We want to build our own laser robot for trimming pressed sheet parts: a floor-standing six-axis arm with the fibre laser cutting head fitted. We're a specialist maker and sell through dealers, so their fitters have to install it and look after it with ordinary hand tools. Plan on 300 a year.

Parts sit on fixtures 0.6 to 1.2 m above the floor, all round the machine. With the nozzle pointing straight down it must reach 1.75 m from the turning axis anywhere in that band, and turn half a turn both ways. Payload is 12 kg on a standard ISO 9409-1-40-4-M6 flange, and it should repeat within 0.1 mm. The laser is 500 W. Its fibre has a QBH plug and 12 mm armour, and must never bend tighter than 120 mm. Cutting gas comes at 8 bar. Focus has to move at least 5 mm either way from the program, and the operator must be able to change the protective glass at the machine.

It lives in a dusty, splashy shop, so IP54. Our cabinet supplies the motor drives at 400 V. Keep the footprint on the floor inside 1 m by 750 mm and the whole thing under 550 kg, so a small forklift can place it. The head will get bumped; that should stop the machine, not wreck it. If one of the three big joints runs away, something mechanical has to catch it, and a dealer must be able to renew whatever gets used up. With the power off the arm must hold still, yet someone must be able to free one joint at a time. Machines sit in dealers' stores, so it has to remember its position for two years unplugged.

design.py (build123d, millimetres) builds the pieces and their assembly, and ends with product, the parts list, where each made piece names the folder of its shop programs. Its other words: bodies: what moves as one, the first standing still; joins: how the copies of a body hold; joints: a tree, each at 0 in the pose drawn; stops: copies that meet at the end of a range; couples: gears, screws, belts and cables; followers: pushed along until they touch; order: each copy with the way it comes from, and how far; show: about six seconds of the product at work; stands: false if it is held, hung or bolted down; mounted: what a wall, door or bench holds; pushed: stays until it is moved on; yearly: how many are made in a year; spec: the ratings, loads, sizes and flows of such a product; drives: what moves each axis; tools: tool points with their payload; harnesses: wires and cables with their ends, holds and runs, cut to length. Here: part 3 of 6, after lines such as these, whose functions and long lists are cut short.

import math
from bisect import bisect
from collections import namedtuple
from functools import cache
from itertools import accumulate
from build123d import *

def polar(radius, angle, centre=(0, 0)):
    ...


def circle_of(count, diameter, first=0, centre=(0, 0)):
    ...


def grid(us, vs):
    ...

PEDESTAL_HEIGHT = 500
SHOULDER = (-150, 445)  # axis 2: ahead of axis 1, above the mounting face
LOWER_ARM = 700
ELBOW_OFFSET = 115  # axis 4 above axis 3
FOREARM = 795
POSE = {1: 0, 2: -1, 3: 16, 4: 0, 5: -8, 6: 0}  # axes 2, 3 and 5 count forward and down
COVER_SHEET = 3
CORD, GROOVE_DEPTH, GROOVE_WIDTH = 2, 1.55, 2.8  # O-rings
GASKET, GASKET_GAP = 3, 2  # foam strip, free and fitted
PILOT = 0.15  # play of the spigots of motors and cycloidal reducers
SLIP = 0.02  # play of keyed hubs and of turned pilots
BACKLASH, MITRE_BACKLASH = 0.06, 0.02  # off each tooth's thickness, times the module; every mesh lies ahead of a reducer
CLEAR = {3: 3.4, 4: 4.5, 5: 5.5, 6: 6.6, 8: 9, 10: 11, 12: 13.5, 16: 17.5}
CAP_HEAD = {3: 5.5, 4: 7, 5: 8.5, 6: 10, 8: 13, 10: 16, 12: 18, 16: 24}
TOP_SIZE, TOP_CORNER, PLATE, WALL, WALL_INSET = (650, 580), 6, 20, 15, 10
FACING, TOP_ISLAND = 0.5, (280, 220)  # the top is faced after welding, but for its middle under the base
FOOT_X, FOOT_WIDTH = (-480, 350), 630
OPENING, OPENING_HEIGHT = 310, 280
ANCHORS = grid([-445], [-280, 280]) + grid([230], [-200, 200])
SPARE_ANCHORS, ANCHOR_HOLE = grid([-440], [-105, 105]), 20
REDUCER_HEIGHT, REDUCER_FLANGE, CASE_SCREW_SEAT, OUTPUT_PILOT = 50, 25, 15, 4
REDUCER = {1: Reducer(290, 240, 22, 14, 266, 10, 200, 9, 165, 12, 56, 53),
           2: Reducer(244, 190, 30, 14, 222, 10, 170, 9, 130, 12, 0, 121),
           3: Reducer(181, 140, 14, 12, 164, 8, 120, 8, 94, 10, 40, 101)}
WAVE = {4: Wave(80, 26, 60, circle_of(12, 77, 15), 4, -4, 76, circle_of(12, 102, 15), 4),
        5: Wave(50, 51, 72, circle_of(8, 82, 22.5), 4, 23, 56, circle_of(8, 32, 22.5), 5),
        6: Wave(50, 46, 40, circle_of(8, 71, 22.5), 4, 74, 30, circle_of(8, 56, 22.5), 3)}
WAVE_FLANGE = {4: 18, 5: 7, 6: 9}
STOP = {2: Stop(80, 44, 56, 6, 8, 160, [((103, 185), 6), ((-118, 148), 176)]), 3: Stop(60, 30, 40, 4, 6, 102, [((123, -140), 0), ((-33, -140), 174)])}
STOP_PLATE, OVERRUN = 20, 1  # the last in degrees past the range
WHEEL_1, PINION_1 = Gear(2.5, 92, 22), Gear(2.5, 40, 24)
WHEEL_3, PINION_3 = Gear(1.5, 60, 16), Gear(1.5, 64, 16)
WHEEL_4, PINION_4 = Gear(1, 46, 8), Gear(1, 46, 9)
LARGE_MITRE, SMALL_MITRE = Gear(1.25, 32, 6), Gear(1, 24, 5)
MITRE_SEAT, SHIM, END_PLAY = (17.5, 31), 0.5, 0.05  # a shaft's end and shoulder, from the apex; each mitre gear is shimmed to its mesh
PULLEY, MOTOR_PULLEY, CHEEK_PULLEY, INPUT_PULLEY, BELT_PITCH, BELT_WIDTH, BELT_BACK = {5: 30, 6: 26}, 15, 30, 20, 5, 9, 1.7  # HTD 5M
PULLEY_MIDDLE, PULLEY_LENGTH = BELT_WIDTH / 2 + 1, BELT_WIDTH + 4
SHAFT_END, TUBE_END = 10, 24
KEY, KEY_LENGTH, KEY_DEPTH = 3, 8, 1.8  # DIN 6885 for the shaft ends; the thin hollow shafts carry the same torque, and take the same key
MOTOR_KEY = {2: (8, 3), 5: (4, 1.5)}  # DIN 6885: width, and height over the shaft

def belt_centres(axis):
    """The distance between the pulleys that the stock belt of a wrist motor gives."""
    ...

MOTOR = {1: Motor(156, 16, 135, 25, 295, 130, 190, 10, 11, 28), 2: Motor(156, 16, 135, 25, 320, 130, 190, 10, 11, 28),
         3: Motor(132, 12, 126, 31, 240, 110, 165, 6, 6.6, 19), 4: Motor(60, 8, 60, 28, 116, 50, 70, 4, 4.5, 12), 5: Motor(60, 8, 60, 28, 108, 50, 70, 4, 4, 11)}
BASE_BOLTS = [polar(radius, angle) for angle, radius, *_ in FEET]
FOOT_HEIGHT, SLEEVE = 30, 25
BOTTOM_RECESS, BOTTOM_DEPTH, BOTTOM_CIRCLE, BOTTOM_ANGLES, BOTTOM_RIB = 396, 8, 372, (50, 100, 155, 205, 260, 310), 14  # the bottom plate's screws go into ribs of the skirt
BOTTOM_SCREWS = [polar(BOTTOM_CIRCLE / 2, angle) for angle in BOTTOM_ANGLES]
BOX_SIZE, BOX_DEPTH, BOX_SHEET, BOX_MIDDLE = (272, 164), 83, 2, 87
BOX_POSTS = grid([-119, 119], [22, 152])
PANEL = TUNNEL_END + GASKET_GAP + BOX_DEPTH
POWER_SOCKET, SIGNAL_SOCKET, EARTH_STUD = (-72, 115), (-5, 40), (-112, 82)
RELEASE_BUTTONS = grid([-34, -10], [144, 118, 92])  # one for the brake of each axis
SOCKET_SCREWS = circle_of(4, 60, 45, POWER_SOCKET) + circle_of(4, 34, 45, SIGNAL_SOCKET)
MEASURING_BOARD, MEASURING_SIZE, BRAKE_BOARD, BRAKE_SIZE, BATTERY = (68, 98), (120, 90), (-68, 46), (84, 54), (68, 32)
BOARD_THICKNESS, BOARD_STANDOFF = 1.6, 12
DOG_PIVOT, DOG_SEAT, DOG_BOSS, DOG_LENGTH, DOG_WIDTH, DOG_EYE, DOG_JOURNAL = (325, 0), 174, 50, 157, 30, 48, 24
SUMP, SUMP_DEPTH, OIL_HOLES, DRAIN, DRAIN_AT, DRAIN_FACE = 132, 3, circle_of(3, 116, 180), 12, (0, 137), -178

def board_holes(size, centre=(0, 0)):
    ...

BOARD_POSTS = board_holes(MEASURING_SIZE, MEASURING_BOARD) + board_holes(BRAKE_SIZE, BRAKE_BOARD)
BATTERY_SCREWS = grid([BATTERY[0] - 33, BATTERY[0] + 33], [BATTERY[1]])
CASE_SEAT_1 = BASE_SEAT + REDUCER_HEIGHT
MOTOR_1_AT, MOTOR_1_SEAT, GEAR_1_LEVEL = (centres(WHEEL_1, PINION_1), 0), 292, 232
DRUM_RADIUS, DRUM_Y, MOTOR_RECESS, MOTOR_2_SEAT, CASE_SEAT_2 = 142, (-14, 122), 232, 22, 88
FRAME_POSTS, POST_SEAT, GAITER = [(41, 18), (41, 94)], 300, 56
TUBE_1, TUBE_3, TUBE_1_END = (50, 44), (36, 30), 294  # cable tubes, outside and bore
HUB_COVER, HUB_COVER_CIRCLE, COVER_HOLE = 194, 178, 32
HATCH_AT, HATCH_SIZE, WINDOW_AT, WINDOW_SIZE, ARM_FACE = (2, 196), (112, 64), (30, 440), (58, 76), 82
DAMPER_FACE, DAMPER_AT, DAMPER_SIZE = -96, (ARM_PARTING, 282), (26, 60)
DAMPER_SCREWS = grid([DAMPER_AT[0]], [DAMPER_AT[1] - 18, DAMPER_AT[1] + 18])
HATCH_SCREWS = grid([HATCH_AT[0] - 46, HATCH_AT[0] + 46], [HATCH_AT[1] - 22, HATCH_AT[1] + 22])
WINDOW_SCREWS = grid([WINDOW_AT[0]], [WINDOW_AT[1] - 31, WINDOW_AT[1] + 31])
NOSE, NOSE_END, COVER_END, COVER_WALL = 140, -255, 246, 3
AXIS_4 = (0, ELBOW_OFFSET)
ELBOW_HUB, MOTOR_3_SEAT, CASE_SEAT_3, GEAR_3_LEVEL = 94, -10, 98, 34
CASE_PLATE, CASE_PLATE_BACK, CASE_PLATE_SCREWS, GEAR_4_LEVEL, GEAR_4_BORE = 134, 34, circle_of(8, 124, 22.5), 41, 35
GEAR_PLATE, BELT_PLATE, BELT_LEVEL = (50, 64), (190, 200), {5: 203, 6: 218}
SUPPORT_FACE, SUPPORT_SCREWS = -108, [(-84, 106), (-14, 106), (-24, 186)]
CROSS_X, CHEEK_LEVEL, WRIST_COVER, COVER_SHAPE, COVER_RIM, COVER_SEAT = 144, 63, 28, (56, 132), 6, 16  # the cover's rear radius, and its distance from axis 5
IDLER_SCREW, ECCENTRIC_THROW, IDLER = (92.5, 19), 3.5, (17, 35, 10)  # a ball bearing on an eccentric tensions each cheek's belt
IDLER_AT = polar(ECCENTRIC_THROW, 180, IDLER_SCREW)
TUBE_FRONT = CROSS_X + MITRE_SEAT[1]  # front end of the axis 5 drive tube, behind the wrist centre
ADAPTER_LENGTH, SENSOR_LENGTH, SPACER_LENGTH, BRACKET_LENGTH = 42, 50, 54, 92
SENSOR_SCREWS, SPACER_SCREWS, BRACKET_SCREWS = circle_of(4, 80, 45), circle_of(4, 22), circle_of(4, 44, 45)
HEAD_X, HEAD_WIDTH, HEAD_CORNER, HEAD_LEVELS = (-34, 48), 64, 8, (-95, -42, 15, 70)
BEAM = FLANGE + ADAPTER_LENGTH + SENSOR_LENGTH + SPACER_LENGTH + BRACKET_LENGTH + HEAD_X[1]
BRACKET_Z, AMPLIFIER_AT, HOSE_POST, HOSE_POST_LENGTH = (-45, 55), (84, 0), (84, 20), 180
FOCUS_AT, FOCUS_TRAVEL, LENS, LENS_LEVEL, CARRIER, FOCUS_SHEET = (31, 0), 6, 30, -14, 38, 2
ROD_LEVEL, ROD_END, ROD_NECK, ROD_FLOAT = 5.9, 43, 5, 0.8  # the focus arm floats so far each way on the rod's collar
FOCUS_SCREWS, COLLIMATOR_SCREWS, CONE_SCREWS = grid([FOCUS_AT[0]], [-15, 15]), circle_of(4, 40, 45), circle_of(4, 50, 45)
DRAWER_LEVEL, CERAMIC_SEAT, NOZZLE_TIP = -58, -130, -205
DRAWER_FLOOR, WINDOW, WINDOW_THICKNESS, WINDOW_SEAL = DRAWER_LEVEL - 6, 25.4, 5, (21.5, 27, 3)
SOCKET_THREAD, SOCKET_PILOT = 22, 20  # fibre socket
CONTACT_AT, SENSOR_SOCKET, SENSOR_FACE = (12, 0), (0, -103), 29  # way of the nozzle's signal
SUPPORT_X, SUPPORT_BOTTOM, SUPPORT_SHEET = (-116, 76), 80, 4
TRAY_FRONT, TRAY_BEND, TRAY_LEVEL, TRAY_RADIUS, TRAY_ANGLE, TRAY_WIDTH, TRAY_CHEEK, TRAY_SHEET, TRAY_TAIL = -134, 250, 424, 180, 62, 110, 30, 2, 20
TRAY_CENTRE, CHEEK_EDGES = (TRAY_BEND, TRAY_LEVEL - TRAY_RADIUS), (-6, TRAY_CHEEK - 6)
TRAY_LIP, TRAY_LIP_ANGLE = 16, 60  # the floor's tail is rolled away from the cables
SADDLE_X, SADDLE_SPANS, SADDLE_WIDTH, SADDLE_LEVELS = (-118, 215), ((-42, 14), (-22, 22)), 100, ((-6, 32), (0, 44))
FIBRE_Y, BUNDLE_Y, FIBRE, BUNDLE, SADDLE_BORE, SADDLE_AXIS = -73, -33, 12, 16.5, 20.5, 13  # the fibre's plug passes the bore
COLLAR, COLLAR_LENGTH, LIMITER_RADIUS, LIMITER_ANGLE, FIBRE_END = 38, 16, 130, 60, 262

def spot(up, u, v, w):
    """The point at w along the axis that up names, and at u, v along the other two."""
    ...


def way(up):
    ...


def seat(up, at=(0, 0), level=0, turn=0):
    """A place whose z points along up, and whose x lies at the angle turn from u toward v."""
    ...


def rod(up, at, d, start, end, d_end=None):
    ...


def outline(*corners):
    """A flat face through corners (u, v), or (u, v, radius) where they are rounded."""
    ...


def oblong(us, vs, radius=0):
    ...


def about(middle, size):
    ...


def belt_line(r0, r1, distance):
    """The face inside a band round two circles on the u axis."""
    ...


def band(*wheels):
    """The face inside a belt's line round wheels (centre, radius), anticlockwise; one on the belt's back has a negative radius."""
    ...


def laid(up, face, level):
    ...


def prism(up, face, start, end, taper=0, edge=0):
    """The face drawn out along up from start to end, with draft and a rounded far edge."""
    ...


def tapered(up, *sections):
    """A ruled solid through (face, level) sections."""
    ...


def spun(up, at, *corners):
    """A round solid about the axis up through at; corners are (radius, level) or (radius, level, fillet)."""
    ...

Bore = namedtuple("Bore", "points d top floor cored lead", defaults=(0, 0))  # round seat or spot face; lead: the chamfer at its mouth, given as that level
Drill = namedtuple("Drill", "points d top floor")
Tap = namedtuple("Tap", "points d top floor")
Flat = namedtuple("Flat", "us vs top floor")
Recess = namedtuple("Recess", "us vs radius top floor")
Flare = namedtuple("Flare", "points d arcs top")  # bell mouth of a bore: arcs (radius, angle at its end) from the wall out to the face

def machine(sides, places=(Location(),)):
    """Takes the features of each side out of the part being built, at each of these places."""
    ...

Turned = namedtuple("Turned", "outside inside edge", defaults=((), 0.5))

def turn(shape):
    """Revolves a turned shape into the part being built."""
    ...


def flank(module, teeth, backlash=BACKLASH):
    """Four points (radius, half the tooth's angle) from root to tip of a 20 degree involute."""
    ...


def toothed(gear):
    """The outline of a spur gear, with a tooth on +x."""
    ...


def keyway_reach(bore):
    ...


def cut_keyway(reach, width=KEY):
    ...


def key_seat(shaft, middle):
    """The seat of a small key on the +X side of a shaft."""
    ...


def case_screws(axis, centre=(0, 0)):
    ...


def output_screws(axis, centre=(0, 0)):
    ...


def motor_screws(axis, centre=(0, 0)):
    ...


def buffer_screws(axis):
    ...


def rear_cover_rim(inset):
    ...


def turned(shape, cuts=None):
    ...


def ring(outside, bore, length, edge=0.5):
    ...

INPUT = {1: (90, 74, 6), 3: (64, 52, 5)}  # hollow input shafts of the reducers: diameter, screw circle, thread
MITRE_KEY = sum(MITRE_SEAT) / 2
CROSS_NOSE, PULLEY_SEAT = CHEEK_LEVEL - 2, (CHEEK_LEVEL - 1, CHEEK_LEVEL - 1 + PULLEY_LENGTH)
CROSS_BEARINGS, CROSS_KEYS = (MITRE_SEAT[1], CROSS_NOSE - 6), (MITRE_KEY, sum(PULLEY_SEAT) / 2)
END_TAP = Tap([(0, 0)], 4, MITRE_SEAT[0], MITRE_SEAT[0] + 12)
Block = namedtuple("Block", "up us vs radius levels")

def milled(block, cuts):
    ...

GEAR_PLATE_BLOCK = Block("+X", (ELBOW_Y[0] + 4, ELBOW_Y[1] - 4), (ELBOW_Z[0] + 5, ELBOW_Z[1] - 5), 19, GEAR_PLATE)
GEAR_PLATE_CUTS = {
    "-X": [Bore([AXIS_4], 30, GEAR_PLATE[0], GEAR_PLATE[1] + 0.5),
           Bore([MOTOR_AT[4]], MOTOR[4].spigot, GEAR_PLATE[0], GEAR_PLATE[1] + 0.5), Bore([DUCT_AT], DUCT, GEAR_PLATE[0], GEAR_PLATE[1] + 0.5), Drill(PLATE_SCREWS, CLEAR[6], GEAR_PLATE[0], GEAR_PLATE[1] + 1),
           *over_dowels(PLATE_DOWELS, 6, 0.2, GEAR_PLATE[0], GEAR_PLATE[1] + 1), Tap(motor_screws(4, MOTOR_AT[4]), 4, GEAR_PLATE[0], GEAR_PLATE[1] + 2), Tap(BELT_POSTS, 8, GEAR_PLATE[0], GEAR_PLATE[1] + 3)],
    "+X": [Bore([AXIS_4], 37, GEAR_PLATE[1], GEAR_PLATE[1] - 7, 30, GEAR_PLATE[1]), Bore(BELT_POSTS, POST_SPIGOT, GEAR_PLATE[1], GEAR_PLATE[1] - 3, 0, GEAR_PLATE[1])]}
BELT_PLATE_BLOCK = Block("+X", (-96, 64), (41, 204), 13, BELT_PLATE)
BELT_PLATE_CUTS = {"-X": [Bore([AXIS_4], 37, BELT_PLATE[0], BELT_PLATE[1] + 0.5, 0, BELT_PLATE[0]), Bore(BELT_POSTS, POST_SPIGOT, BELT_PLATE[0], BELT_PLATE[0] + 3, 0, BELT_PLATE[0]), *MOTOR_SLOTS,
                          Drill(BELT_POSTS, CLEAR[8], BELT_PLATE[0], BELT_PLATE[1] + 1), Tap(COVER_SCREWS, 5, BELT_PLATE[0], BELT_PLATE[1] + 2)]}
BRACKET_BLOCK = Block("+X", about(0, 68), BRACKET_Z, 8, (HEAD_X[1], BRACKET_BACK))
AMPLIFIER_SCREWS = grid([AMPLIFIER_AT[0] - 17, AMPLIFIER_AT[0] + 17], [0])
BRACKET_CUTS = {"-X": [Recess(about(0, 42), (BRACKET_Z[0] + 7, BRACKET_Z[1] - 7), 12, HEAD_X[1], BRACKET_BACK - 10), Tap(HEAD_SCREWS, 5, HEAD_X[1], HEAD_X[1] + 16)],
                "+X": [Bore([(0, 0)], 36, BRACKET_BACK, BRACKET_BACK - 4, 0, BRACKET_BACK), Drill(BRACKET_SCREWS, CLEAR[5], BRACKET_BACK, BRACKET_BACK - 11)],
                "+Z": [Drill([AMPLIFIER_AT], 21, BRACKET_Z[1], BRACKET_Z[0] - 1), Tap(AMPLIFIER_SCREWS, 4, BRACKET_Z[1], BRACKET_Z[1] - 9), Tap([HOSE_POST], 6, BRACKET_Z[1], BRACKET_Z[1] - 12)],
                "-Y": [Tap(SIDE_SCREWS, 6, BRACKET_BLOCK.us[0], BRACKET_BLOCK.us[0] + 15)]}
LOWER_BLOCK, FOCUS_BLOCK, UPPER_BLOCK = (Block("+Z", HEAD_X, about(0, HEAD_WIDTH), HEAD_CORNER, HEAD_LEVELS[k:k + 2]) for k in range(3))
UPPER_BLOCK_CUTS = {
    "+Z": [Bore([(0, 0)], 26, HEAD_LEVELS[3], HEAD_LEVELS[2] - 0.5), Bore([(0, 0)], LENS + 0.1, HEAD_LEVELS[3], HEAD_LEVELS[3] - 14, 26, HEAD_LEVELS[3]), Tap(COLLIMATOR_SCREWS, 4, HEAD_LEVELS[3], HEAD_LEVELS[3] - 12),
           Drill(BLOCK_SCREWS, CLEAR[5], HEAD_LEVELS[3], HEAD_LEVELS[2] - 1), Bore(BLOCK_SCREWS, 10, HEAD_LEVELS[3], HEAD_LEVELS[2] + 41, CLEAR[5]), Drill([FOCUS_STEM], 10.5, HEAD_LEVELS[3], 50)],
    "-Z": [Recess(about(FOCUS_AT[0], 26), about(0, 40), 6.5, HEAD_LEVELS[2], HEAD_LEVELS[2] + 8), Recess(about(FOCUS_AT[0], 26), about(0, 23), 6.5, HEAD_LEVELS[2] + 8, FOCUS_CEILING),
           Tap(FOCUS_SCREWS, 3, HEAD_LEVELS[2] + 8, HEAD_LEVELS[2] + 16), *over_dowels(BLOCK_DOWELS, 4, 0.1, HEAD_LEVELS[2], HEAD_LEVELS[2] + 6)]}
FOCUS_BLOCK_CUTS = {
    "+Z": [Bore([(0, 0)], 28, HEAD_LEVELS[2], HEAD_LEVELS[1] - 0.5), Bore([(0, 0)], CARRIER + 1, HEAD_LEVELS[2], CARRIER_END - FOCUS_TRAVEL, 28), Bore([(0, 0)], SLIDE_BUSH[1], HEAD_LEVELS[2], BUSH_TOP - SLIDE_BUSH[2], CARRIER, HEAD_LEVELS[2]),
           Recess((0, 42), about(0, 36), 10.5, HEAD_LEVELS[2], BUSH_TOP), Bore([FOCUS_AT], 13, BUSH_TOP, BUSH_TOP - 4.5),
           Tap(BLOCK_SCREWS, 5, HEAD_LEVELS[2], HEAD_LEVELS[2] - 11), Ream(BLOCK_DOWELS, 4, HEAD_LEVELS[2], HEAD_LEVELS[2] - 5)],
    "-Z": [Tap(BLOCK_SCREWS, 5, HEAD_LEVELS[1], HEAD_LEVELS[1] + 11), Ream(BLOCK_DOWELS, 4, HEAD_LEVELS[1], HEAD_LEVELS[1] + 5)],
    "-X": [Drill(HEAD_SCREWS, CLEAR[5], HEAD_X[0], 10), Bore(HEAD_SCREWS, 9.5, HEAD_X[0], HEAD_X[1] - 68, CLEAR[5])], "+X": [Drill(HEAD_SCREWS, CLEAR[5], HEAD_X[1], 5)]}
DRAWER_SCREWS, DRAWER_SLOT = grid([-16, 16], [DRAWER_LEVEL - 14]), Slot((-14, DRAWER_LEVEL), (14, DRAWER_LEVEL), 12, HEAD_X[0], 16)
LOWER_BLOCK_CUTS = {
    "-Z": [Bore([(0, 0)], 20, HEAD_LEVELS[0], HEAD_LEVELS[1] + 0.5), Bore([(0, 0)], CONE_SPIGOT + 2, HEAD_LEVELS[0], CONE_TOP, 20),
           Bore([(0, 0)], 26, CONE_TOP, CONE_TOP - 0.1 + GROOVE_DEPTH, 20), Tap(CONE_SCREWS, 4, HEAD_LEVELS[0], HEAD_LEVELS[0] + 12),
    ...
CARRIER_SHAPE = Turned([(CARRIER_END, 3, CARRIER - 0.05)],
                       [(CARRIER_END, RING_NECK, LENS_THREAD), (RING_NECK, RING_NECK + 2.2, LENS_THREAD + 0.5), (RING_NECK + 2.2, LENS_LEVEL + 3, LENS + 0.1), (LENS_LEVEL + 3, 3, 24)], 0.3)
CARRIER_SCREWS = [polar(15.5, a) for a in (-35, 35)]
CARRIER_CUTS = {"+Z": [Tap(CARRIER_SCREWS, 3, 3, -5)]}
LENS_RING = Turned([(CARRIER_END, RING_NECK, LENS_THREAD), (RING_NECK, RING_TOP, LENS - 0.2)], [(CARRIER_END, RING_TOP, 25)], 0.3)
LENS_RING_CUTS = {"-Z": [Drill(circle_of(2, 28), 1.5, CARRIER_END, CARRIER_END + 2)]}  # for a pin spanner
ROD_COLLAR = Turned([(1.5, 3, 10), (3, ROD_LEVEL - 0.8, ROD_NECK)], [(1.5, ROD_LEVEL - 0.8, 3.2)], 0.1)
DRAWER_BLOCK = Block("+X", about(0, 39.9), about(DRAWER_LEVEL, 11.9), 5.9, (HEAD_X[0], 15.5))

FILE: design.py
# The window goes in from below; a sprung seal, pressed in under it, keeps it there and shuts the gas in
WINDOW_LEVEL = DRAWER_FLOOR + WINDOW_SEAL[2]
DRAWER_CUTS = {"-Z": [Bore([(0, 0)], 22, DRAWER_FLOOR, DRAWER_LEVEL + 6.5), Bore([(0, 0)], WINDOW + 0.2, DRAWER_FLOOR, WINDOW_LEVEL + WINDOW_THICKNESS, 22),
                      Bore([(0, 0)], WINDOW_SEAL[1], DRAWER_FLOOR, WINDOW_LEVEL + 0.5, WINDOW)],
               "-X": [Tap(grid([-8, 8], [DRAWER_LEVEL]), 3, HEAD_X[0], HEAD_X[0] + 8)]}
# Two saddles guide the fibre and the hose pack, which slide through them as the wrist moves. The front one reaches over the tray's edge, and its bell mouths keep the fibre's least radius
SADDLE_BLOCKS = [Block("+X", about(0, SADDLE_WIDTH), levels, 4, span) for levels, span in zip(SADDLE_LEVELS, SADDLE_SPANS)]
TRAY_MIDDLE = SUPPORT_FACE + TRAY_WIDTH / 2
SADDLE_SCREWS, SADDLE_SEAT, SADDLE_BORES = grid([0], [-40, 40]), 18, grid([FIBRE_Y - TRAY_MIDDLE, BUNDLE_Y - TRAY_MIDDLE], [SADDLE_AXIS])
BELL_MOUTH, ROUND_MOUTH = [(120, 14), (4, 90)], [(1.5, 90)]


def saddle_cuts(block, mouth):
    (front, back), top = block.levels, block.vs[1]
    return {"-X": [Bore(SADDLE_BORES, SADDLE_BORE, front, back + 0.5), Flare(SADDLE_BORES, SADDLE_BORE, mouth, front)], "+X": [Flare(SADDLE_BORES, SADDLE_BORE, ROUND_MOUTH, back)],
            "+Z": [Drill(SADDLE_SCREWS, CLEAR[6], top, -1), Bore(SADDLE_SCREWS, 13, top, SADDLE_SEAT, CLEAR[6])]}


SADDLE_REBATE = Recess((TRAY_FRONT - SADDLE_X[0] - 0.5, SADDLE_SPANS[0][1] + 2), about(0, SADDLE_WIDTH + 24), 10.5, SADDLE_LEVELS[0][0], 0)
SADDLE_CUTS = [saddle_cuts(SADDLE_BLOCKS[0], BELL_MOUTH) | {"-Z": [SADDLE_REBATE]}, saddle_cuts(SADDLE_BLOCKS[1], ROUND_MOUTH)]


def make_gear_plate():
    return milled(GEAR_PLATE_BLOCK, GEAR_PLATE_CUTS)


def make_belt_plate():
    return milled(BELT_PLATE_BLOCK, BELT_PLATE_CUTS)


def make_head_bracket():
    return milled(BRACKET_BLOCK, BRACKET_CUTS)


def make_upper_block():
    return milled(UPPER_BLOCK, UPPER_BLOCK_CUTS)


def make_focus_block():
    return milled(FOCUS_BLOCK, FOCUS_BLOCK_CUTS)


def make_lower_block():
    return milled(LOWER_BLOCK, LOWER_BLOCK_CUTS)


def make_lens_carrier():
    return turned(CARRIER_SHAPE, CARRIER_CUTS)


def make_lens_ring():
    return turned(LENS_RING, LENS_RING_CUTS)


def make_rod_collar():
    return turned(ROD_COLLAR)


def make_window_drawer():
    return milled(DRAWER_BLOCK, DRAWER_CUTS)


def make_front_saddle():
    return milled(SADDLE_BLOCKS[0], SADDLE_CUTS[0])


def make_rear_saddle():
    return milled(SADDLE_BLOCKS[1], SADDLE_CUTS[1])


# ---------------------------------------------------------------- plate and sheet
def plate(face, thickness, *holes):
    """A flat piece from z = 0; holes are (points, diameter)."""
    with BuildPart() as piece:
        with BuildSketch():
            add(face)
            for points, d in holes:
                with Locations(*points):
                    Circle(d / 2, mode=Mode.SUBTRACT)
        extrude(amount=thickness)
    return piece.part


def centred(size, radius=0):
    return oblong(about(0, size[0]), about(0, size[1]), radius)


def disc(d):
    return Face(Wire.make_circle(d / 2))


def relative(points, centre):
    return [(u - centre[0], v - centre[1]) for u, v in points]


TOP_FACE = PLATE - FACING
WALL_HEIGHT, OPENING_CENTRE = PEDESTAL_HEIGHT - PLATE - TOP_FACE, (0, OPENING_HEIGHT - PLATE)
WALL_X, WALL_Y = TOP_SIZE[0] / 2 - WALL_INSET, TOP_SIZE[1] / 2 - WALL_INSET
TOP_HOLES = grid([-120, 120], [-90, 90])  # they hold the plate on the mill, and drain the base
TOP_MARGINS = [[sorted((s * island / 2, s * (size / 2 + 12))) for s in (-1, 1)] for island, size in zip(TOP_ISLAND, TOP_SIZE)]
PEDESTAL_TOP_CUTS = {"+Z": [*(Flat(xs, about(0, TOP_SIZE[1] + 24), PLATE, TOP_FACE) for xs in TOP_MARGINS[0]), *(Flat(about(0, TOP_ISLAND[0] + 24), ys, PLATE, TOP_FACE) for ys in TOP_MARGINS[1]),
                            Tap(BASE_BOLTS, 16, PLATE, -5), Drill(TOP_HOLES, 6, PLATE, -1), Bore(BASE_BOLTS[1:], SLEEVE, TOP_FACE, TOP_FACE - 4, 14)]}


def make_pedestal_foot():
    return plate(oblong(FOOT_X, about(0, FOOT_WIDTH), 15), PLATE, (ANCHORS + SPARE_ANCHORS, ANCHOR_HOLE))


def make_pedestal_top():
    with BuildPart() as top:
        add(plate(centred(TOP_SIZE, TOP_CORNER), PLATE))
        machine(PEDESTAL_TOP_CUTS)
    return top.part


def make_pedestal_side():
    return plate(oblong((-WALL_X, WALL_X), (0, WALL_HEIGHT)), WALL, ([OPENING_CENTRE], OPENING))


def make_pedestal_end():
    return plate(oblong((WALL - WALL_Y, WALL_Y - WALL), (0, WALL_HEIGHT)), WALL, ([OPENING_CENTRE], OPENING))


BASE_POST = (160, 22)


def make_bottom_plate():
    return plate(disc(BOTTOM_RECESS - 2), COVER_SHEET, ([*BOTTOM_SCREWS, BASE_POST], CLEAR[6]))


def make_stop_dog():
    """It swings aside for the stop pin, so that axis 1 reaches half a turn each way."""
    with BuildSketch() as dog:
        add(oblong((-DOG_LENGTH, 0), about(0, DOG_WIDTH), 6))
        Circle(DOG_EYE / 2)
    return plate(dog.face(), STOP_PLATE, ([(0, 0)], DOG_JOURNAL + 0.3))


def make_shoulder_cover():
    """One of two halves, which close round the harness"""
    with BuildSketch() as half:
        Circle(HUB_COVER / 2)
        Circle(COVER_HOLE / 2, mode=Mode.SUBTRACT)
        add(oblong((0.1, HUB_COVER), about(0, 2 * HUB_COVER)), mode=Mode.INTERSECT)
    return plate(half.face(), COVER_SHEET, ([at for at in circle_of(6, HUB_COVER_CIRCLE) if at[0] > 0], CLEAR[5]))


def make_elbow_cover():
    return plate(disc(HUB_COVER), COVER_SHEET, (circle_of(6, HUB_COVER_CIRCLE), CLEAR[5]))


def make_cable_hatch():
    return plate(centred(HATCH_SIZE, 10), COVER_SHEET, (relative(HATCH_SCREWS, HATCH_AT), CLEAR[5]), ([(0, 0)], CLEAR[6]))


def make_arm_cover():
    return plate(centred(WINDOW_SIZE, 10), COVER_SHEET, (relative(WINDOW_SCREWS, WINDOW_AT), CLEAR[4]), ([(0, 0)], CLEAR[6]))


def make_focus_arm():
    with BuildSketch() as arm:
        add(outline((9, -13), (20, -13, 3), (38, -6, 3), (38, 6, 3), (20, 13, 3), (9, 13)))
        Circle(12, mode=Mode.SUBTRACT)
    return plate(arm.face(), FOCUS_SHEET, (CARRIER_SCREWS, CLEAR[3]), ([FOCUS_AT], ROD_NECK + 2 * ROD_FLOAT))


def make_drawer_front():
    return plate(oblong(about(0, 48), (DRAWER_LEVEL - 20, DRAWER_LEVEL + 11), 3), COVER_SHEET, (DRAWER_SCREWS, CLEAR[4]), (DRAWER_CUTS["-X"][0].points, CLEAR[3]))


def tray_band(low, high):
    """The strip of the tray's side view between two heights above its underside."""
    end = 90 - TRAY_ANGLE
    arcs = [[polar(TRAY_RADIUS + h, a, TRAY_CENTRE) for a in (90, (90 + end) / 2, end)] for h in (low, high)]
    tails = [polar(TRAY_TAIL, end - 90, arc[2]) for arc in arcs]
    with BuildSketch() as band:
        with BuildLine():
            Polyline(arcs[0][0], (TRAY_FRONT, TRAY_LEVEL + low), (TRAY_FRONT, TRAY_LEVEL + high), arcs[1][0])
            Polyline(arcs[0][2], *tails, arcs[1][2])
            for arc in arcs:
                ThreePointArc(*arc)
        make_face()
    return band.face()


STIFFENER_SCREWS = [SUPPORT_SCREWS[2], (SUPPORT_SCREWS[2][0], 380)]
SUPPORT_HOLES = [*SUPPORT_SCREWS, STIFFENER_SCREWS[1]]
TRAY_HOLES = grid(SADDLE_X, [TRAY_MIDDLE + y for _, y in SADDLE_SCREWS])


def make_support_plate():
    with BuildSketch() as side:
        add(tray_band(*CHEEK_EDGES))
        add(oblong(SUPPORT_X, (SUPPORT_BOTTOM, TRAY_LEVEL + 10), 6))
    return plate(side.face(), SUPPORT_SHEET, (SUPPORT_HOLES, CLEAR[8]))


def make_tray_cheek():
    return plate(tray_band(*CHEEK_EDGES), SUPPORT_SHEET)


def make_tray_floor():
    lip = polar(TRAY_TAIL, -TRAY_ANGLE, polar(TRAY_RADIUS - TRAY_LIP, 90 - TRAY_ANGLE, TRAY_CENTRE))
    with BuildPart() as floor:
        extrude(laid("+Y", tray_band(0, TRAY_SHEET), SUPPORT_FACE), TRAY_WIDTH, dir=(0, 1, 0))
        revolve(floor.faces().sort_by(Axis.Z)[0], Axis(spot("+Y", *lip, 0), way("+Y")), TRAY_LIP_ANGLE)
        add([rod("+Z", at, CLEAR[6], TRAY_LEVEL - 1, TRAY_LEVEL + 5) for at in TRAY_HOLES], mode=Mode.SUBTRACT)
    return floor.part


def make_support_stiffener():
    return plate(oblong(about(STIFFENER_SCREWS[0][0], 64), (STIFFENER_SCREWS[0][1] - 16, STIFFENER_SCREWS[1][1] + 16), 6), SUPPORT_SHEET, (STIFFENER_SCREWS, CLEAR[8]))


PANEL_HOLES = [(BOX_POSTS, CLEAR[6]), ([POWER_SOCKET], 41), ([SIGNAL_SOCKET], 21), (RELEASE_BUTTONS, 16.2), ([EARTH_STUD], CLEAR[5]), (SOCKET_SCREWS + BOARD_POSTS + BATTERY_SCREWS, CLEAR[3])]

FLAT_PANEL_HOLES = [([(-y, z - BOX_MIDDLE) for y, z in points], d) for points, d in PANEL_HOLES]
BOX_RADIUS = 2
# Above its bend each wall is so much wider at both ends. It meets the next corner to corner, and a TIG weld from rim to panel shuts out dust and splashes
BOX_EAR = BOX_RADIUS - 0.2


def make_connector_box():
    """The panel lies on z = 0 with its four walls folded up."""
    corner = BOX_RADIUS + BOX_SHEET
    with BuildPart() as box:
        add(plate(centred([size - 2 * corner for size in BOX_SIZE]), BOX_SHEET, *FLAT_PANEL_HOLES))
        for k in range(4):
            edge, length = BOX_SIZE[k % 2] / 2, BOX_SIZE[1 - k % 2] - 2 * corner
            wall = outline((edge - 2 * corner, 0), (edge, 0, corner), (edge, BOX_DEPTH), (edge - BOX_SHEET, BOX_DEPTH), (edge - BOX_SHEET, BOX_SHEET, BOX_RADIUS), (edge - 2 * corner, BOX_SHEET))
            add(Rot(0, 0, 90 * k) * prism("+Y", wall, -length / 2, length / 2))
            add(Rot(0, 0, 90 * k) * prism("+Z", oblong((edge - BOX_SHEET, edge), about(0, length + 2 * BOX_EAR)), corner, BOX_DEPTH))
    return box.part


def make_measuring_board():
    return plate(centred(MEASURING_SIZE), BOARD_THICKNESS, (board_holes(MEASURING_SIZE), 3.2))


def make_brake_board():
    return plate(centred(BRAKE_SIZE), BOARD_THICKNESS, (board_holes(BRAKE_SIZE), 3.2))


# ---------------------------------------------------------------- bought parts
# Standard parts have their catalogue sizes. Motors, reducers, mitre gears, pulleys and long spacers are ordered to drawing
SOCKET_KEY = {3: 2.5, 4: 3, 5: 4, 6: 5, 8: 6, 10: 8, 12: 10, 16: 14}
BUTTON_HEAD = {3: (5.7, 1.65), 4: (7.6, 2.2), 5: (9.5, 2.75), 6: (10.5, 3.3), 8: (14, 4.4)}
NUT = {5: (8, 4.7), 6: (10, 5.2), 8: (13, 6.8), 16: (24, 14.8)}


def hexagon(across, start, end):
    return prism("+Z", outline(*circle_of(6, across / math.cos(math.radians(30)))), start, end)


def stack(steps, bores=(), adding=(), less=()):
    with BuildPart() as piece:
        turn(Turned(steps, edge=0))
        if adding:
            add(list(adding))
        if bores or less:
            add([*(rod("+Z", (0, 0), d, z0, z1) for z0, z1, d in bores), *less], mode=Mode.SUBTRACT)
    return piece.part


@cache
def make_cap_screw(d, length):
    return stack([(-length, 0, d), (0, 0.9 * d, CAP_HEAD[d]), (0.9 * d, d, CAP_HEAD[d], CAP_HEAD[d] - 0.2 * d)], less=[hexagon(SOCKET_KEY[d], 0.45 * d, d)])


@cache
def make_button_screw(d, length):
    across, height = BUTTON_HEAD[d]
    return stack([(-length, 0, d), (0, 0.4 * height, across, 0.9 * across), (0.4 * height, height, 0.9 * across, 0.5 * across)], less=[hexagon(0.6 * d, 0.3 * height, height)])


def make_nut(d):
    with BuildPart() as nut:
        add(hexagon(NUT[d][0], 0, NUT[d][1]))
        Hole(d / 2)
    return nut.part


def make_ring(bore, outside, width):
    return turned(ring(outside, bore, width, 0))


def make_dowel(d, length):
    return turned(Turned([(0, length, d)], edge=0.4))


def make_key(width=KEY, height=KEY, length=KEY_LENGTH):
    return plate(Pos((width - length) / 2, 0) * belt_line(width / 2, width / 2, length - width), height)


def make_inner_ring(bore, outside, width):
    return turned(ring(bore + 0.32 * (outside - bore), bore, width, 0.2))


def make_outer_ring(bore, outside, width):
    return turned(ring(outside, bore + 0.32 * (outside - bore) + 0.04, width, 0.3))


def make_seal(shaft, outside, width):
    return turned(Turned([(0, width, outside)], [(0, 1.5, shaft + 1), (1.5, 3, shaft), (3, width, outside - 4)], 0))


def make_o_ring(bore):
    with BuildPart() as o_ring:
        Torus((bore + CORD) / 2, CORD / 2)
    return o_ring.part


def make_drawer_o_ring():
    """It lies round the drawer, behind its front."""
    length, radius = math.dist(DRAWER_SLOT.start, DRAWER_SLOT.end), (DRAWER_SLOT.width + CORD) / 2
    with BuildPart() as o_ring:
        path = (Pos(-length / 2, 0) * belt_line(radius, radius, length)).outer_wire()
        sweep(Plane(path @ 0, z_dir=path % 0) * disc(CORD), path)
    return o_ring.part


def make_window_seal():
    bore, seat_d, height = WINDOW_SEAL
    return turned(ring(seat_d + 0.1, bore, height, 0.4))


def make_set_screw(d, length):
    return stack([(-length, 0.12 * d - length, 0.77 * d, d), (0.12 * d - length, 0, d)], less=[hexagon(d / 2, -0.4 * length, 0)])


def make_insert_nut(d):
    across, height = NUT[d]
    return stack([(height, height + 0.3 * d, 0.94 * across, 0.8 * across)], [(0, 2 * height, d)], [hexagon(across, 0, height)])


def make_box_gasket():
    return plate(centred(BOX_SIZE, 4) - centred([size - 10 for size in BOX_SIZE]), GASKET)


def make_cover_gasket():
    return plate(oblong(*rear_cover_rim(0)) - oblong(*rear_cover_rim(COVER_WALL)), GASKET)


def make_buffer(axis):
    stop = STOP[axis]
    with BuildPart() as buffer:
        add(prism("+Z", centred((stop.length, stop.width), 5), 0, stop.height, 2, 2))
        add([rod("+Z", at, d, z, stop.height) for at in buffer_screws(axis) for d, z in ((CLEAR[stop.screw], 0), (CAP_HEAD[stop.screw] + 1, stop.foot))], mode=Mode.SUBTRACT)
    return buffer.part


def make_damper():
    with BuildPart() as damper:
        add(prism("+Z", centred(DAMPER_SIZE, 4), 0, 16, 5, 2))
        add([rod("+Z", at, d, z, 16) for at in relative(DAMPER_SCREWS, DAMPER_AT) for d, z in ((CLEAR[5], 0), (10, 4))], mode=Mode.SUBTRACT)
    return damper.part


def make_oil_plug(d):
    return stack([(-10, 0, d), (0, 4, d + 6)], less=[hexagon(d / 2, -2, 4)])


def make_post(d, across, length, stud):
    """A hexagon spacer, tapped at the top, with a stud or a second tapped hole below."""
    with BuildPart() as post:
        add(hexagon(across, 0, length))
        add(rod("+Z", (0, 0), d, length - min(2.5 * d, length), length), mode=Mode.SUBTRACT)
        add(rod("+Z", (0, 0), d, 0, -stud or 2.5 * d), mode=Mode.ADD if stud else Mode.SUBTRACT)
    return post.part


def make_anchor():
    return make_dowel(16, 62)


GROMMET_BORE = {"turret": 25, "shoulder": 19.5, "inlet": 17}  # each closes round the harness


def make_inlet_grommet():
    return turned(Turned([(-2, 0, 36), (0, 10, 30.6)], [(-2, 1, GROMMET_BORE["inlet"]), (1, 10, 24)]))


def make_turret_grommet():
    """Only its top touches the harness, which twists freely below it"""
    lip = GROMMET_BORE["turret"]
    return turned(Turned([(-14, 0, TUBE_1[1] + 0.8), (0, 2, 54), (2, GAITER, 46, lip + 8)], [(-14, 2, 39), (2, GAITER - 3, 39, lip + 3), (GAITER - 3, GAITER, lip)]))


def make_edge_bush(tube):
    outside, bore = tube
    return turned(Turned([(-8, 0, bore + 0.2), (0, 2, outside - 1)], [(-8, -1, bore - 2), (-1, 2, bore - 2, bore + 2)], 0.3))


def make_grommet():
    return turned(Turned([(-3, 0, COVER_HOLE + 6), (0, 3, COVER_HOLE), (3, 7, COVER_HOLE + 8)], [(-3, 0, 26), (0, 3, GROMMET_BORE["shoulder"]), (3, 7, 26)], 1))


def make_reducer_case(axis):
    r = REDUCER[axis]
    holes = [rod("+Z", at, d, z, REDUCER_FLANGE) for at in case_screws(axis) for d, z in ((CLEAR[r.case_size], 0), (CAP_HEAD[r.case_size] + 1, CASE_SCREW_SEAT))]
    return stack([(-r.spigot_length, 0, r.spigot - PILOT), (0, REDUCER_FLANGE, r.outside), (REDUCER_FLANGE, REDUCER_HEIGHT - 8, r.spigot)],
                 [(-r.spigot_length, REDUCER_HEIGHT, r.output + 0.06), (-4, 32, r.output + 10.06)], less=holes)


def input_bore(axis):
    return INPUT[axis][0] if axis in INPUT else 44


def make_reducer_output(axis):
    r = REDUCER[axis]
    return stack([(1 - r.spigot_length, -3.95, r.output), (-3.95, 31.95, r.output + 10), (31.95, REDUCER_HEIGHT, r.output - PILOT)],
                 [(-r.spigot_length, 24, input_bore(axis) + 0.06), (0, 12, input_bore(axis) + 8.06)] + [(0, REDUCER_HEIGHT, r.hollow)] * bool(r.hollow),
                 less=[rod("+Z", at, r.output_size, REDUCER_HEIGHT - 22, REDUCER_HEIGHT) for at in output_screws(axis)]
                 + [rod("+Z", at, DRAIN, -r.spigot_length, REDUCER_HEIGHT) for at in OIL_HOLES if axis == 1])


INPUT_END = {1: CASE_SEAT_1 - GEAR_1_LEVEL - 3, 2: -52, 3: GEAR_3_LEVEL + WHEEL_3.width - 3 - CASE_SEAT_3}


def make_reducer_input(axis):
    d, end = input_bore(axis), INPUT_END[axis]
    steps = [(end, 0.05, d), (0.05, 11.95, d + 8), (11.95, 23, d)]
    if axis == 2:
        return stack(steps, [(end, -6, MOTOR[2].shaft)], less=[prism("+Z", oblong((0, 17.3), about(0, 8)), end, -6)])
    return stack(steps, [(end, 23, REDUCER[axis].hollow)], less=[rod("+Z", at, INPUT[axis][2], end, end + 12) for at in circle_of(6, INPUT[axis][1])])


def wave_holes(axis, kind, top, floor):
    w = WAVE[axis]
    points, size = (w.case_screws, w.case_size) if top == w.seat else (w.output_screws, w.output_size)
    return {"+Z" if top > floor else "-Z": [kind(points, size if kind is Tap else CLEAR[size], top, floor)]}


def wave_parts(axis):
    """Outside, inside and holes of a strain wave gearbox's case, output and input."""
    w, flange = WAVE[axis], WAVE_FLANGE[axis]
    pilot, output_pilot = w.pilot - SLIP, w.output_pilot - SLIP
    if axis == 4:
        back, end = w.face + flange, GEAR_4_LEVEL + WHEEL_4.width
        return [([(0, 4, 76), (4, 11, 86), (11, back + 0.5, 76), (back + 0.5, w.seat, 85), (w.seat, 33, pilot)], [(0, 20.1, 62.1), (20.1, 33, 38.1)], wave_holes(4, Tap, w.seat, w.seat - 9)),
                ([(w.face - 3, w.face, output_pilot), (w.face, back, 110)], [(w.face - 3, -2, 38.1), (-2, 3.95, 76.1), (3.95, 11.05, 86.1), (11.05, back, 76.1)], wave_holes(4, Drill, w.face, back)),
                ([(-6, 8, 38), (8, 20, 62), (20, GEAR_4_LEVEL, 38), (GEAR_4_LEVEL, end, GEAR_4_BORE - SLIP)], [(-6, end, 29)], {"+X": [key_seat(*WAVE_KEYS[4])]})]
    if axis == 5:
        return [([(28, w.seat, pilot), (w.seat, w.seat + flange, 93), (w.seat + flange, CROSS_NOSE, 40)],
                 [(28, 31.95, 56.1), (31.95, 42.05, 62.1), (42.05, 50, 56.1), (50, 52.95, 12.1), (52.95, 58.05, 20.1), (58.05, CROSS_NOSE, 12.1)], wave_holes(5, Drill, w.seat, w.seat + flange)),
                ([(w.face, 32, output_pilot), (32, 42, 62), (42, 49, 56)], [(38, 49, 50.1)], wave_holes(5, Tap, w.face, w.face + 10)),
                ([(39, 48, 50), (48, 53, 12), (53, 58, 20), (58, PULLEY_SEAT[0], 12), (*PULLEY_SEAT, SHAFT_END)], [], {"+X": [key_seat(*WAVE_KEYS[5])]})]
    return [([(34, w.seat, pilot), (w.seat, w.seat + flange, 79), (w.seat + flange, 66, 62)],
             [(34, 37.95, 12.1), (37.95, 43.05, 20.1), (43.05, 47, 12.1), (47, 56.95, 46.1), (56.95, 63.05, 52.1), (63.05, 66, 46.1)], wave_holes(6, Drill, w.seat, w.seat + flange)),
            ([(48, 57, 46), (57, 63, 52), (63, 66.5, 46), (66.5, w.face, 62)], [(48, 58, 42.1)],
             {"+Z": [*wave_holes(6, Tap, w.face, 66.5)["+Z"], Bore([(0, 0)], w.output_pilot, w.face, w.face - 3)]}),
            ([(*MITRE_SEAT, SHAFT_END), (MITRE_SEAT[1], 38, 12), (38, 43, 20), (43, 49, 12), (49, 57, 42)], [], {"+X": [key_seat(*WAVE_KEYS[6])], "-Z": [END_TAP]})]


WAVE_KEYS = {4: (GEAR_4_BORE, GEAR_4_LEVEL + WHEEL_4.width / 2), 5: (SHAFT_END, CROSS_KEYS[1]), 6: (SHAFT_END, MITRE_KEY)}


def make_wave(axis, part):
    outside, inside, cuts = wave_parts(axis)[part]
    return turned(Turned(outside, inside, 0.3), cuts)


# The mouths of each motor's sockets for power and brake, and for the resolver; and the way that the plugs come out
MOTOR_SOCKETS = {1: ((-80, -7, 175), (-80, -33, 175), (0, 0, -1)), 2: ((104, -12, 230), (104, -12, 258), (1, -1, -0.5)), 3: ((-76, -1, 195), (-76, 25, 195), (0, 0, -1)),
                 4: ((9, 36, 104), (-9, 36, 104), (0, 0, -1)), 5: ((-9, 36, 26), (9, 36, 26), (0, 0, 1))}


def make_motor(axis):
    """Stator housing with brake, resolver and connection cover."""
    m, (*mouths, out) = MOTOR[axis], map(Vector, MOTOR_SOCKETS[axis])
    middle = (mouths[0] + mouths[1]) / 2
    with BuildPart() as motor:
        with BuildSketch():
            RectangleRounded(m.flange, m.flange, m.screw + 1)
            with Locations(*motor_screws(axis)):
                Circle(m.hole / 2, mode=Mode.SUBTRACT)
        extrude(amount=m.flange_thickness)
        add(rod("+Z", (0, 0), m.spigot - PILOT, -5 if axis < 4 else -3, 0))
        lid = m.length * 0.87
        for start, end, under in ((m.flange_thickness, 0.14 * m.length, 0), (0.14 * m.length, 0.6 * m.length, 3), (0.6 * m.length, lid - 1, 0), (lid - 1, lid, 3)):
            add(prism("+Z", centred([m.body - under] * 2, m.corner - under / 2), start, end))
        add(prism("+Z", centred([m.body] * 2, m.corner), lid, m.length, 0, m.body / 14))
        if axis < 4:
            add([rod("+Z", at, 9, m.length - 3, m.length) - Pos(*at) * hexagon(6, m.length - 3, m.length - 0.5) for at in circle_of(4, m.body * 0.96, 45)], mode=Mode.SUBTRACT)
            add(rod("+X", (0, 0.23 * m.length), m.screw + 4, -m.body / 2, 10 - m.body / 2), mode=Mode.SUBTRACT)  # for a lifting eye
            (x, y, z), (width, height) = middle - out * 26, (76, 64) if axis == 2 else (56, 24)
            add(prism("+Z", oblong(about(x * 0.95, 36), about(y, width), 8), z - height / 2, z + height / 2, 0, 4))
            add([Solid.make_cylinder(r, 26 * out.length, Plane(mouth, z_dir=-out)) for mouth, r in zip(mouths, (10, 7))])
        else:
            add(prism("+Z", oblong(about(middle.X, 38), (middle.Y - 18, middle.Y + 6), 1), middle.Z, middle.Z - 11 * out.Z))
        add([rod("+Z", (0, 0), m.shaft + 0.06, -5, 0.8 * m.length), rod("+Z", (0, 0), 0.58 * m.body + 1, 0.15 * m.length, 0.58 * m.length)], mode=Mode.SUBTRACT)
    return motor.part


MOTOR_PINION = {1: (PINION_1, MOTOR_1_SEAT - GEAR_1_LEVEL + 1), 3: (PINION_3, GEAR_3_LEVEL + WHEEL_3.width - MOTOR_3_SEAT - 1), 4: (PINION_4, GEAR_PLATE[1] - GEAR_4_LEVEL + 0.5)}  # and the shaft's length


def make_rotor(axis):
    """Rotor and shaft, with the pinion or key that the motor comes with."""
    m = MOTOR[axis]
    gear, reach = MOTOR_PINION.get(axis, (None, 58 if axis == 2 else 38))
    steps = [(gear.width - reach if gear else -reach, 0.15 * m.length + 0.05, m.shaft), (0.15 * m.length + 0.05, 0.58 * m.length - 0.05, 0.58 * m.body), (0.58 * m.length - 0.05, 0.8 * m.length - 1, m.shaft)]
    if gear:
        return stack(steps, adding=[Solid.extrude(Pos(0, 0, -reach) * Face(toothed(gear)), (0, 0, gear.width))])
    width, height = MOTOR_KEY[axis]
    return stack(steps, adding=[prism("+Z", oblong((0, m.shaft / 2 + height), about(0, width)), -reach, -12)])


def mitre_front(gear):
    """From the apex to a mitre gear's front face."""
    pitch = gear.module * gear.teeth / 2
    return (pitch + (1.25 * gear.module + 0.5) / math.sqrt(2)) * (1 - gear.width / math.hypot(pitch, pitch))


def make_mitre(gear, shaft, hub, end=MITRE_SEAT[1] - SHIM):
    """A straight bevel gear for a pair of 1:1, with its apex at the origin, and a tooth and the keyway on +x."""
    pitch, lean, bore = gear.module * gear.teeth / 2, math.sqrt(0.5), shaft + SLIP
    toe = 1 - gear.width * lean / pitch
    side = [(r - pitch / lean, a / lean) for r, a in flank(gear.module, gear.teeth / lean, MITRE_BACKLASH)]
    on_cone = lambda rise, f=1: ((pitch + rise * lean) * f, (pitch - rise * lean) * f)
    top, root = gear.module - 0.05, side[0][0] - 0.5
    back, front = on_cone(root), on_cone(root, toe)
    gap = [(on_cone(rise), 180 / gear.teeth - a) for rise, a in side]
    gap = [polar(r * pitch / z, 180 / gear.teeth + s * a) for s, half in ((-1, gap), (0, [(on_cone(1.5 * gear.module), 0)]), (1, gap[::-1])) for (r, z), a in half]
    cutter = tapered("+Z", *((outline(*((u * f, v * f) for u, v in gap)), pitch * f) for f in (toe - 0.2, 1.2)))
    with BuildPart() as mitre:
        add(spun("+Z", (0, 0), (bore / 2, front[1]), front, on_cone(top, toe), on_cone(top), back, (hub / 2, back[1]), (hub / 2, end), (bore / 2, end)))
        add([Rot(0, 0, 360 * k / gear.teeth) * cutter for k in range(gear.teeth)], mode=Mode.SUBTRACT, clean=False)
        cut_keyway(keyway_reach(shaft))
    return mitre.part


def pulley_radius(teeth):
    return teeth * BELT_PITCH / 2 / math.pi - 0.57


def set_screw_angle(teeth):
    """A pulley's set screw lies in the groove a quarter of a turn from the keyway."""
    return round(teeth / 4) * 360 / teeth


def make_pulley(teeth, shaft):
    """The smaller pulley of each belt has flanges."""
    r = pulley_radius(teeth)
    with BuildPart() as pulley:
        with BuildSketch():
            Circle(r)
            with PolarLocations(r - 0.6, teeth):
                Circle(1.5, mode=Mode.SUBTRACT)
        extrude(amount=BELT_WIDTH + 2)
        add([rod("+Z", (0, 0), 2 * r + (5 if teeth <= INPUT_PULLEY else -8), z, z + 1) for z in (-1, BELT_WIDTH + 2)])
        add(rod("+Z", (0, 0), shaft + SLIP, -1, BELT_WIDTH + 3), mode=Mode.SUBTRACT)
        add(Rot(0, 0, set_screw_angle(teeth)) * rod("+X", (0, PULLEY_MIDDLE), 3, 0, r + 1), mode=Mode.SUBTRACT)
        if teeth == MOTOR_PULLEY:
            cut_keyway(shaft / 2 + MOTOR_KEY[5][1] + 0.3, MOTOR_KEY[5][0])
        else:
            cut_keyway(keyway_reach(shaft))
    return pulley.part


def make_belt(axis):
    r0, r1, distance = pulley_radius(PULLEY[axis]), pulley_radius(MOTOR_PULLEY), belt_centres(axis)
    return plate(belt_line(r0 + BELT_BACK, r1 + BELT_BACK, distance) - belt_line(r0, r1, distance), BELT_WIDTH)


def make_cheek_belt():
    wheels = (((0, 0), pulley_radius(INPUT_PULLEY)), ((CROSS_X, 0), pulley_radius(CHEEK_PULLEY)), (IDLER_AT, -IDLER[1] / 2 - BELT_BACK))
    return plate(band(*((at, r + BELT_BACK) for at, r in wheels)) - band(*wheels), BELT_WIDTH)


def make_panel_socket(d, circle):
    """A flanged round socket, outside toward +z, with the hood of its floor cable."""
    return stack([(-14, 22, d), (22, 44, d + 10), (44, 1.4 * d + 30, d + 4), (1.4 * d + 30, 1.4 * d + 48, d + 4, 0.6 * d)],
                 adding=[prism("+Z", centred([circle * 0.71 + 8] * 2, 3), 0, 6)], less=[rod("+Z", at, 3, 0, 6) for at in circle_of(4, circle, 45)])


def make_button():
    """Its head lies sunk in a guard collar."""
    return stack([(-28, -12, 14), (-12, 0, 16), (0, 9, 21)], [(5, 9, 16)], less=[rod("+Z", (0, 0), 16, 3, 5) - rod("+Z", (0, 0), 13, 3, 5)])


def make_battery():
    return stack([(0, 1, 10)], adding=[prism("+Z", centred((76, 20), 3), 0, 7), prism("+Z", centred((56, 30), 4), 0, 18, 0, 3)], less=[rod("+Z", at, 3, 0, 7) for at in relative(BATTERY_SCREWS, BATTERY)])


def make_collision_sensor():
    holes = [rod("+Z", at, d, z, SENSOR_LENGTH) for at in SENSOR_SCREWS for d, z in ((CLEAR[6], 0), (11, 26))] + [rod("+Z", at, 5, SENSOR_LENGTH - 12, SENSOR_LENGTH) for at in SPACER_SCREWS]
    return stack([(-2.5, 0, 60), (0, 34, 96), (34, 42, 96, 70), (42, 44, 50), (44, SENSOR_LENGTH, 62), (SENSOR_LENGTH, SENSOR_LENGTH + 3, 12)], adding=[rod("+X", (0, 24), 14, -62, -40)], less=holes)


def make_amplifier():
    height = BRACKET_Z[1] - BRACKET_Z[0]
    return stack([(-height + 1, -height + 8, 6), (-height + 8, 3, 20), (3, 14, 12)], adding=[prism("+Z", centred((44, 24), 6), 0, 3)], less=[rod("+Z", at, CLEAR[4], 0, 3) for at in relative(AMPLIFIER_SCREWS, AMPLIFIER_AT)])


def make_focus_motor():
    return stack([(-2, 30, 16)], [(-2, 26, 5.06)], [prism("+Z", centred((20, 20), 4), 0, 30), prism("+Z", centred((20, 37), 5), -2, 0), rod("+Z", (3, 0), 10, 30, 56)],
                 [rod("+Z", at, CLEAR[3], -2, 0) for at in relative(FOCUS_SCREWS, FOCUS_AT)])


def make_focus_rod():
    return stack([(0, ROD_END - ROD_LEVEL, 5)], [(0, 8, 3)])


def make_lens():
    with BuildPart() as lens:
        with BuildSketch(Plane.XZ):
            with BuildLine():
                Polyline((11, 3), (LENS / 2, 3), (LENS / 2, -3), (0, -3), (0, 4))
                TangentArc((0, 4), (11, 3), tangent=(1, 0))
            make_face()
        revolve(axis=Axis.Z)
    return lens.part


WATER_NIPPLES = grid([17], [-7, 7])


def make_fibre_socket():
    """QBH receiver with its water jacket and the upper window."""
    return stack([(-19, -10, SOCKET_PILOT - SLIP), (-10, 0, SOCKET_THREAD), (0, 22, 28), (22, 34, 24)], [(-16, 34, 15)], [prism("+Z", oblong((8, 23), about(0, 26), 5), 2, 14), *(rod("+Z", at, 9, 14, 20) for at in WATER_NIPPLES)])


def make_fibre_plug():
    return stack([(-27, 0, 15), (0, 55, 18), (55, 78, 18, 16)])


def make_bend_limiter():
    """Its links lock at the fibre's least radius; it is drawn locked, as the fibre's weight holds it."""
    with BuildPart() as limiter:
        revolve(disc(15), Axis((LIMITER_RADIUS, 0, 0), way("+Y")), LIMITER_ANGLE)
    return limiter.part


def make_collar(bore):
    return turned(ring(COLLAR, bore, COLLAR_LENGTH))


def make_ceramic_ring():
    return stack([(-146, -138, 22), (-138, CERAMIC_SEAT, 28)], [(-146, CERAMIC_SEAT, 14)])


def make_gas_elbow():
    return stack([(-6, 0, 6), (0, 16, 12)], [(-6, 11, 3.5)], [rod("+X", (0, 10), 11, 0, 20)], [rod("+X", (0, 10), 3.5, 0, 20)])


def make_coax_socket():
    return stack([(-18, -15, 1.3), (-15, -6, 4), (-6, 0, 6), (0, 2, 9), (2, 9, 6)])


def make_contact_probe():
    """It stands between the ceramic ring's contact and the socket's centre pin, pushed in by 1 mm."""
    length = SENSOR_SOCKET[1] - 0.65 - CERAMIC_SEAT
    return stack([(0, 2, 1.5), (2, length - 2, 2.9), (length - 2, length, 1.5)])


# ---------------------------------------------------------------- places
AT_BASE = Pos(0, 0, PEDESTAL_HEIGHT)
AT_FRAME = AT_BASE * Rot(0, 0, POSE[1])
AT_ARM = AT_FRAME * Pos(SHOULDER[0], 0, SHOULDER[1]) * Rot(0, -POSE[2], 0)
AT_ELBOW = AT_ARM * Pos(0, 0, LOWER_ARM) * Rot(0, -POSE[3], 0)
AT_WRIST = AT_ELBOW * Pos(-FOREARM, 0, ELBOW_OFFSET) * Rot(-POSE[4], 0, 0)
AT_TILT = AT_WRIST * Rot(0, -POSE[5], 0)
AT_TOOL = AT_TILT * seat("-X", turn=90) * Rot(0, 0, POSE[6])
AT_HEAD = AT_TILT * Rot(-POSE[6], 0, 0) * Pos(-BEAM, 0, 0)
AT_FOREARM = AT_WRIST * seat("-X", (0, 0), FOREARM, 0)
AT_REDUCER = {1: AT_FRAME * seat("-Z", (0, 0), CASE_SEAT_1), 2: AT_FRAME * seat("+Y", SHOULDER, CASE_SEAT_2), 3: AT_ELBOW * seat("+Y", (0, 0), CASE_SEAT_3)}
PANEL_INSIDE = PANEL - BOX_SHEET


def on(frame, up, points, level, turn=0):
    return [frame * seat(up, at, level, turn) for at in points]


def meshed(turn, gear, mate, direction):
    """How the mate, which lies in that direction, is turned to mesh with a gear."""
    return direction + 180 + ((direction - turn) * gear.teeth + 180) / mate.teeth


def keyed(shaft_place, d, z, depth=KEY_DEPTH):
    return shaft_place * seat("+X", (0, z), d / 2 - depth, 90)


SIDE = {5: "+Y", 6: "-Y"}
AT_AXIS_4, AT_HUB = AT_ELBOW * seat("+X", AXIS_4), AT_WRIST * seat("+X", (0, 0), FOREARM)
AT_TRUNNION = AT_TILT * seat("-Y")
AT_WAVE = {4: (AT_AXIS_4, AT_HUB, AT_AXIS_4), 5: (AT_WRIST * seat("+Y"), AT_TILT * seat("+Y"), AT_WRIST * seat("+Y")),
           6: (AT_TOOL, AT_TOOL, AT_TOOL * Rot(0, 0, 180 / SMALL_MITRE.teeth))}  # case, output and input
AT_IDLER = {k: AT_WRIST * seat(SIDE[k], IDLER_AT) for k in SIDE}
AT_CROSS = {**{k: AT_WRIST * seat(SIDE[k], (CROSS_X, 0)) for k in SIDE}, "turn": AT_TRUNNION}  # the three like cross shafts
AT_DRIVE = {k: AT_WRIST * seat("+X", (0, 0), TUBE_FRONT, 180 / gear.teeth) for k, gear in ((5, LARGE_MITRE), (6, SMALL_MITRE))}
AT_APEX = {k: at * Pos(0, 0, -MITRE_SEAT[1]) for k, at in AT_DRIVE.items()}
AT_SMALL_MITRE = [AT_APEX[6], AT_CROSS[6], AT_TRUNNION, AT_WAVE[6][2]]
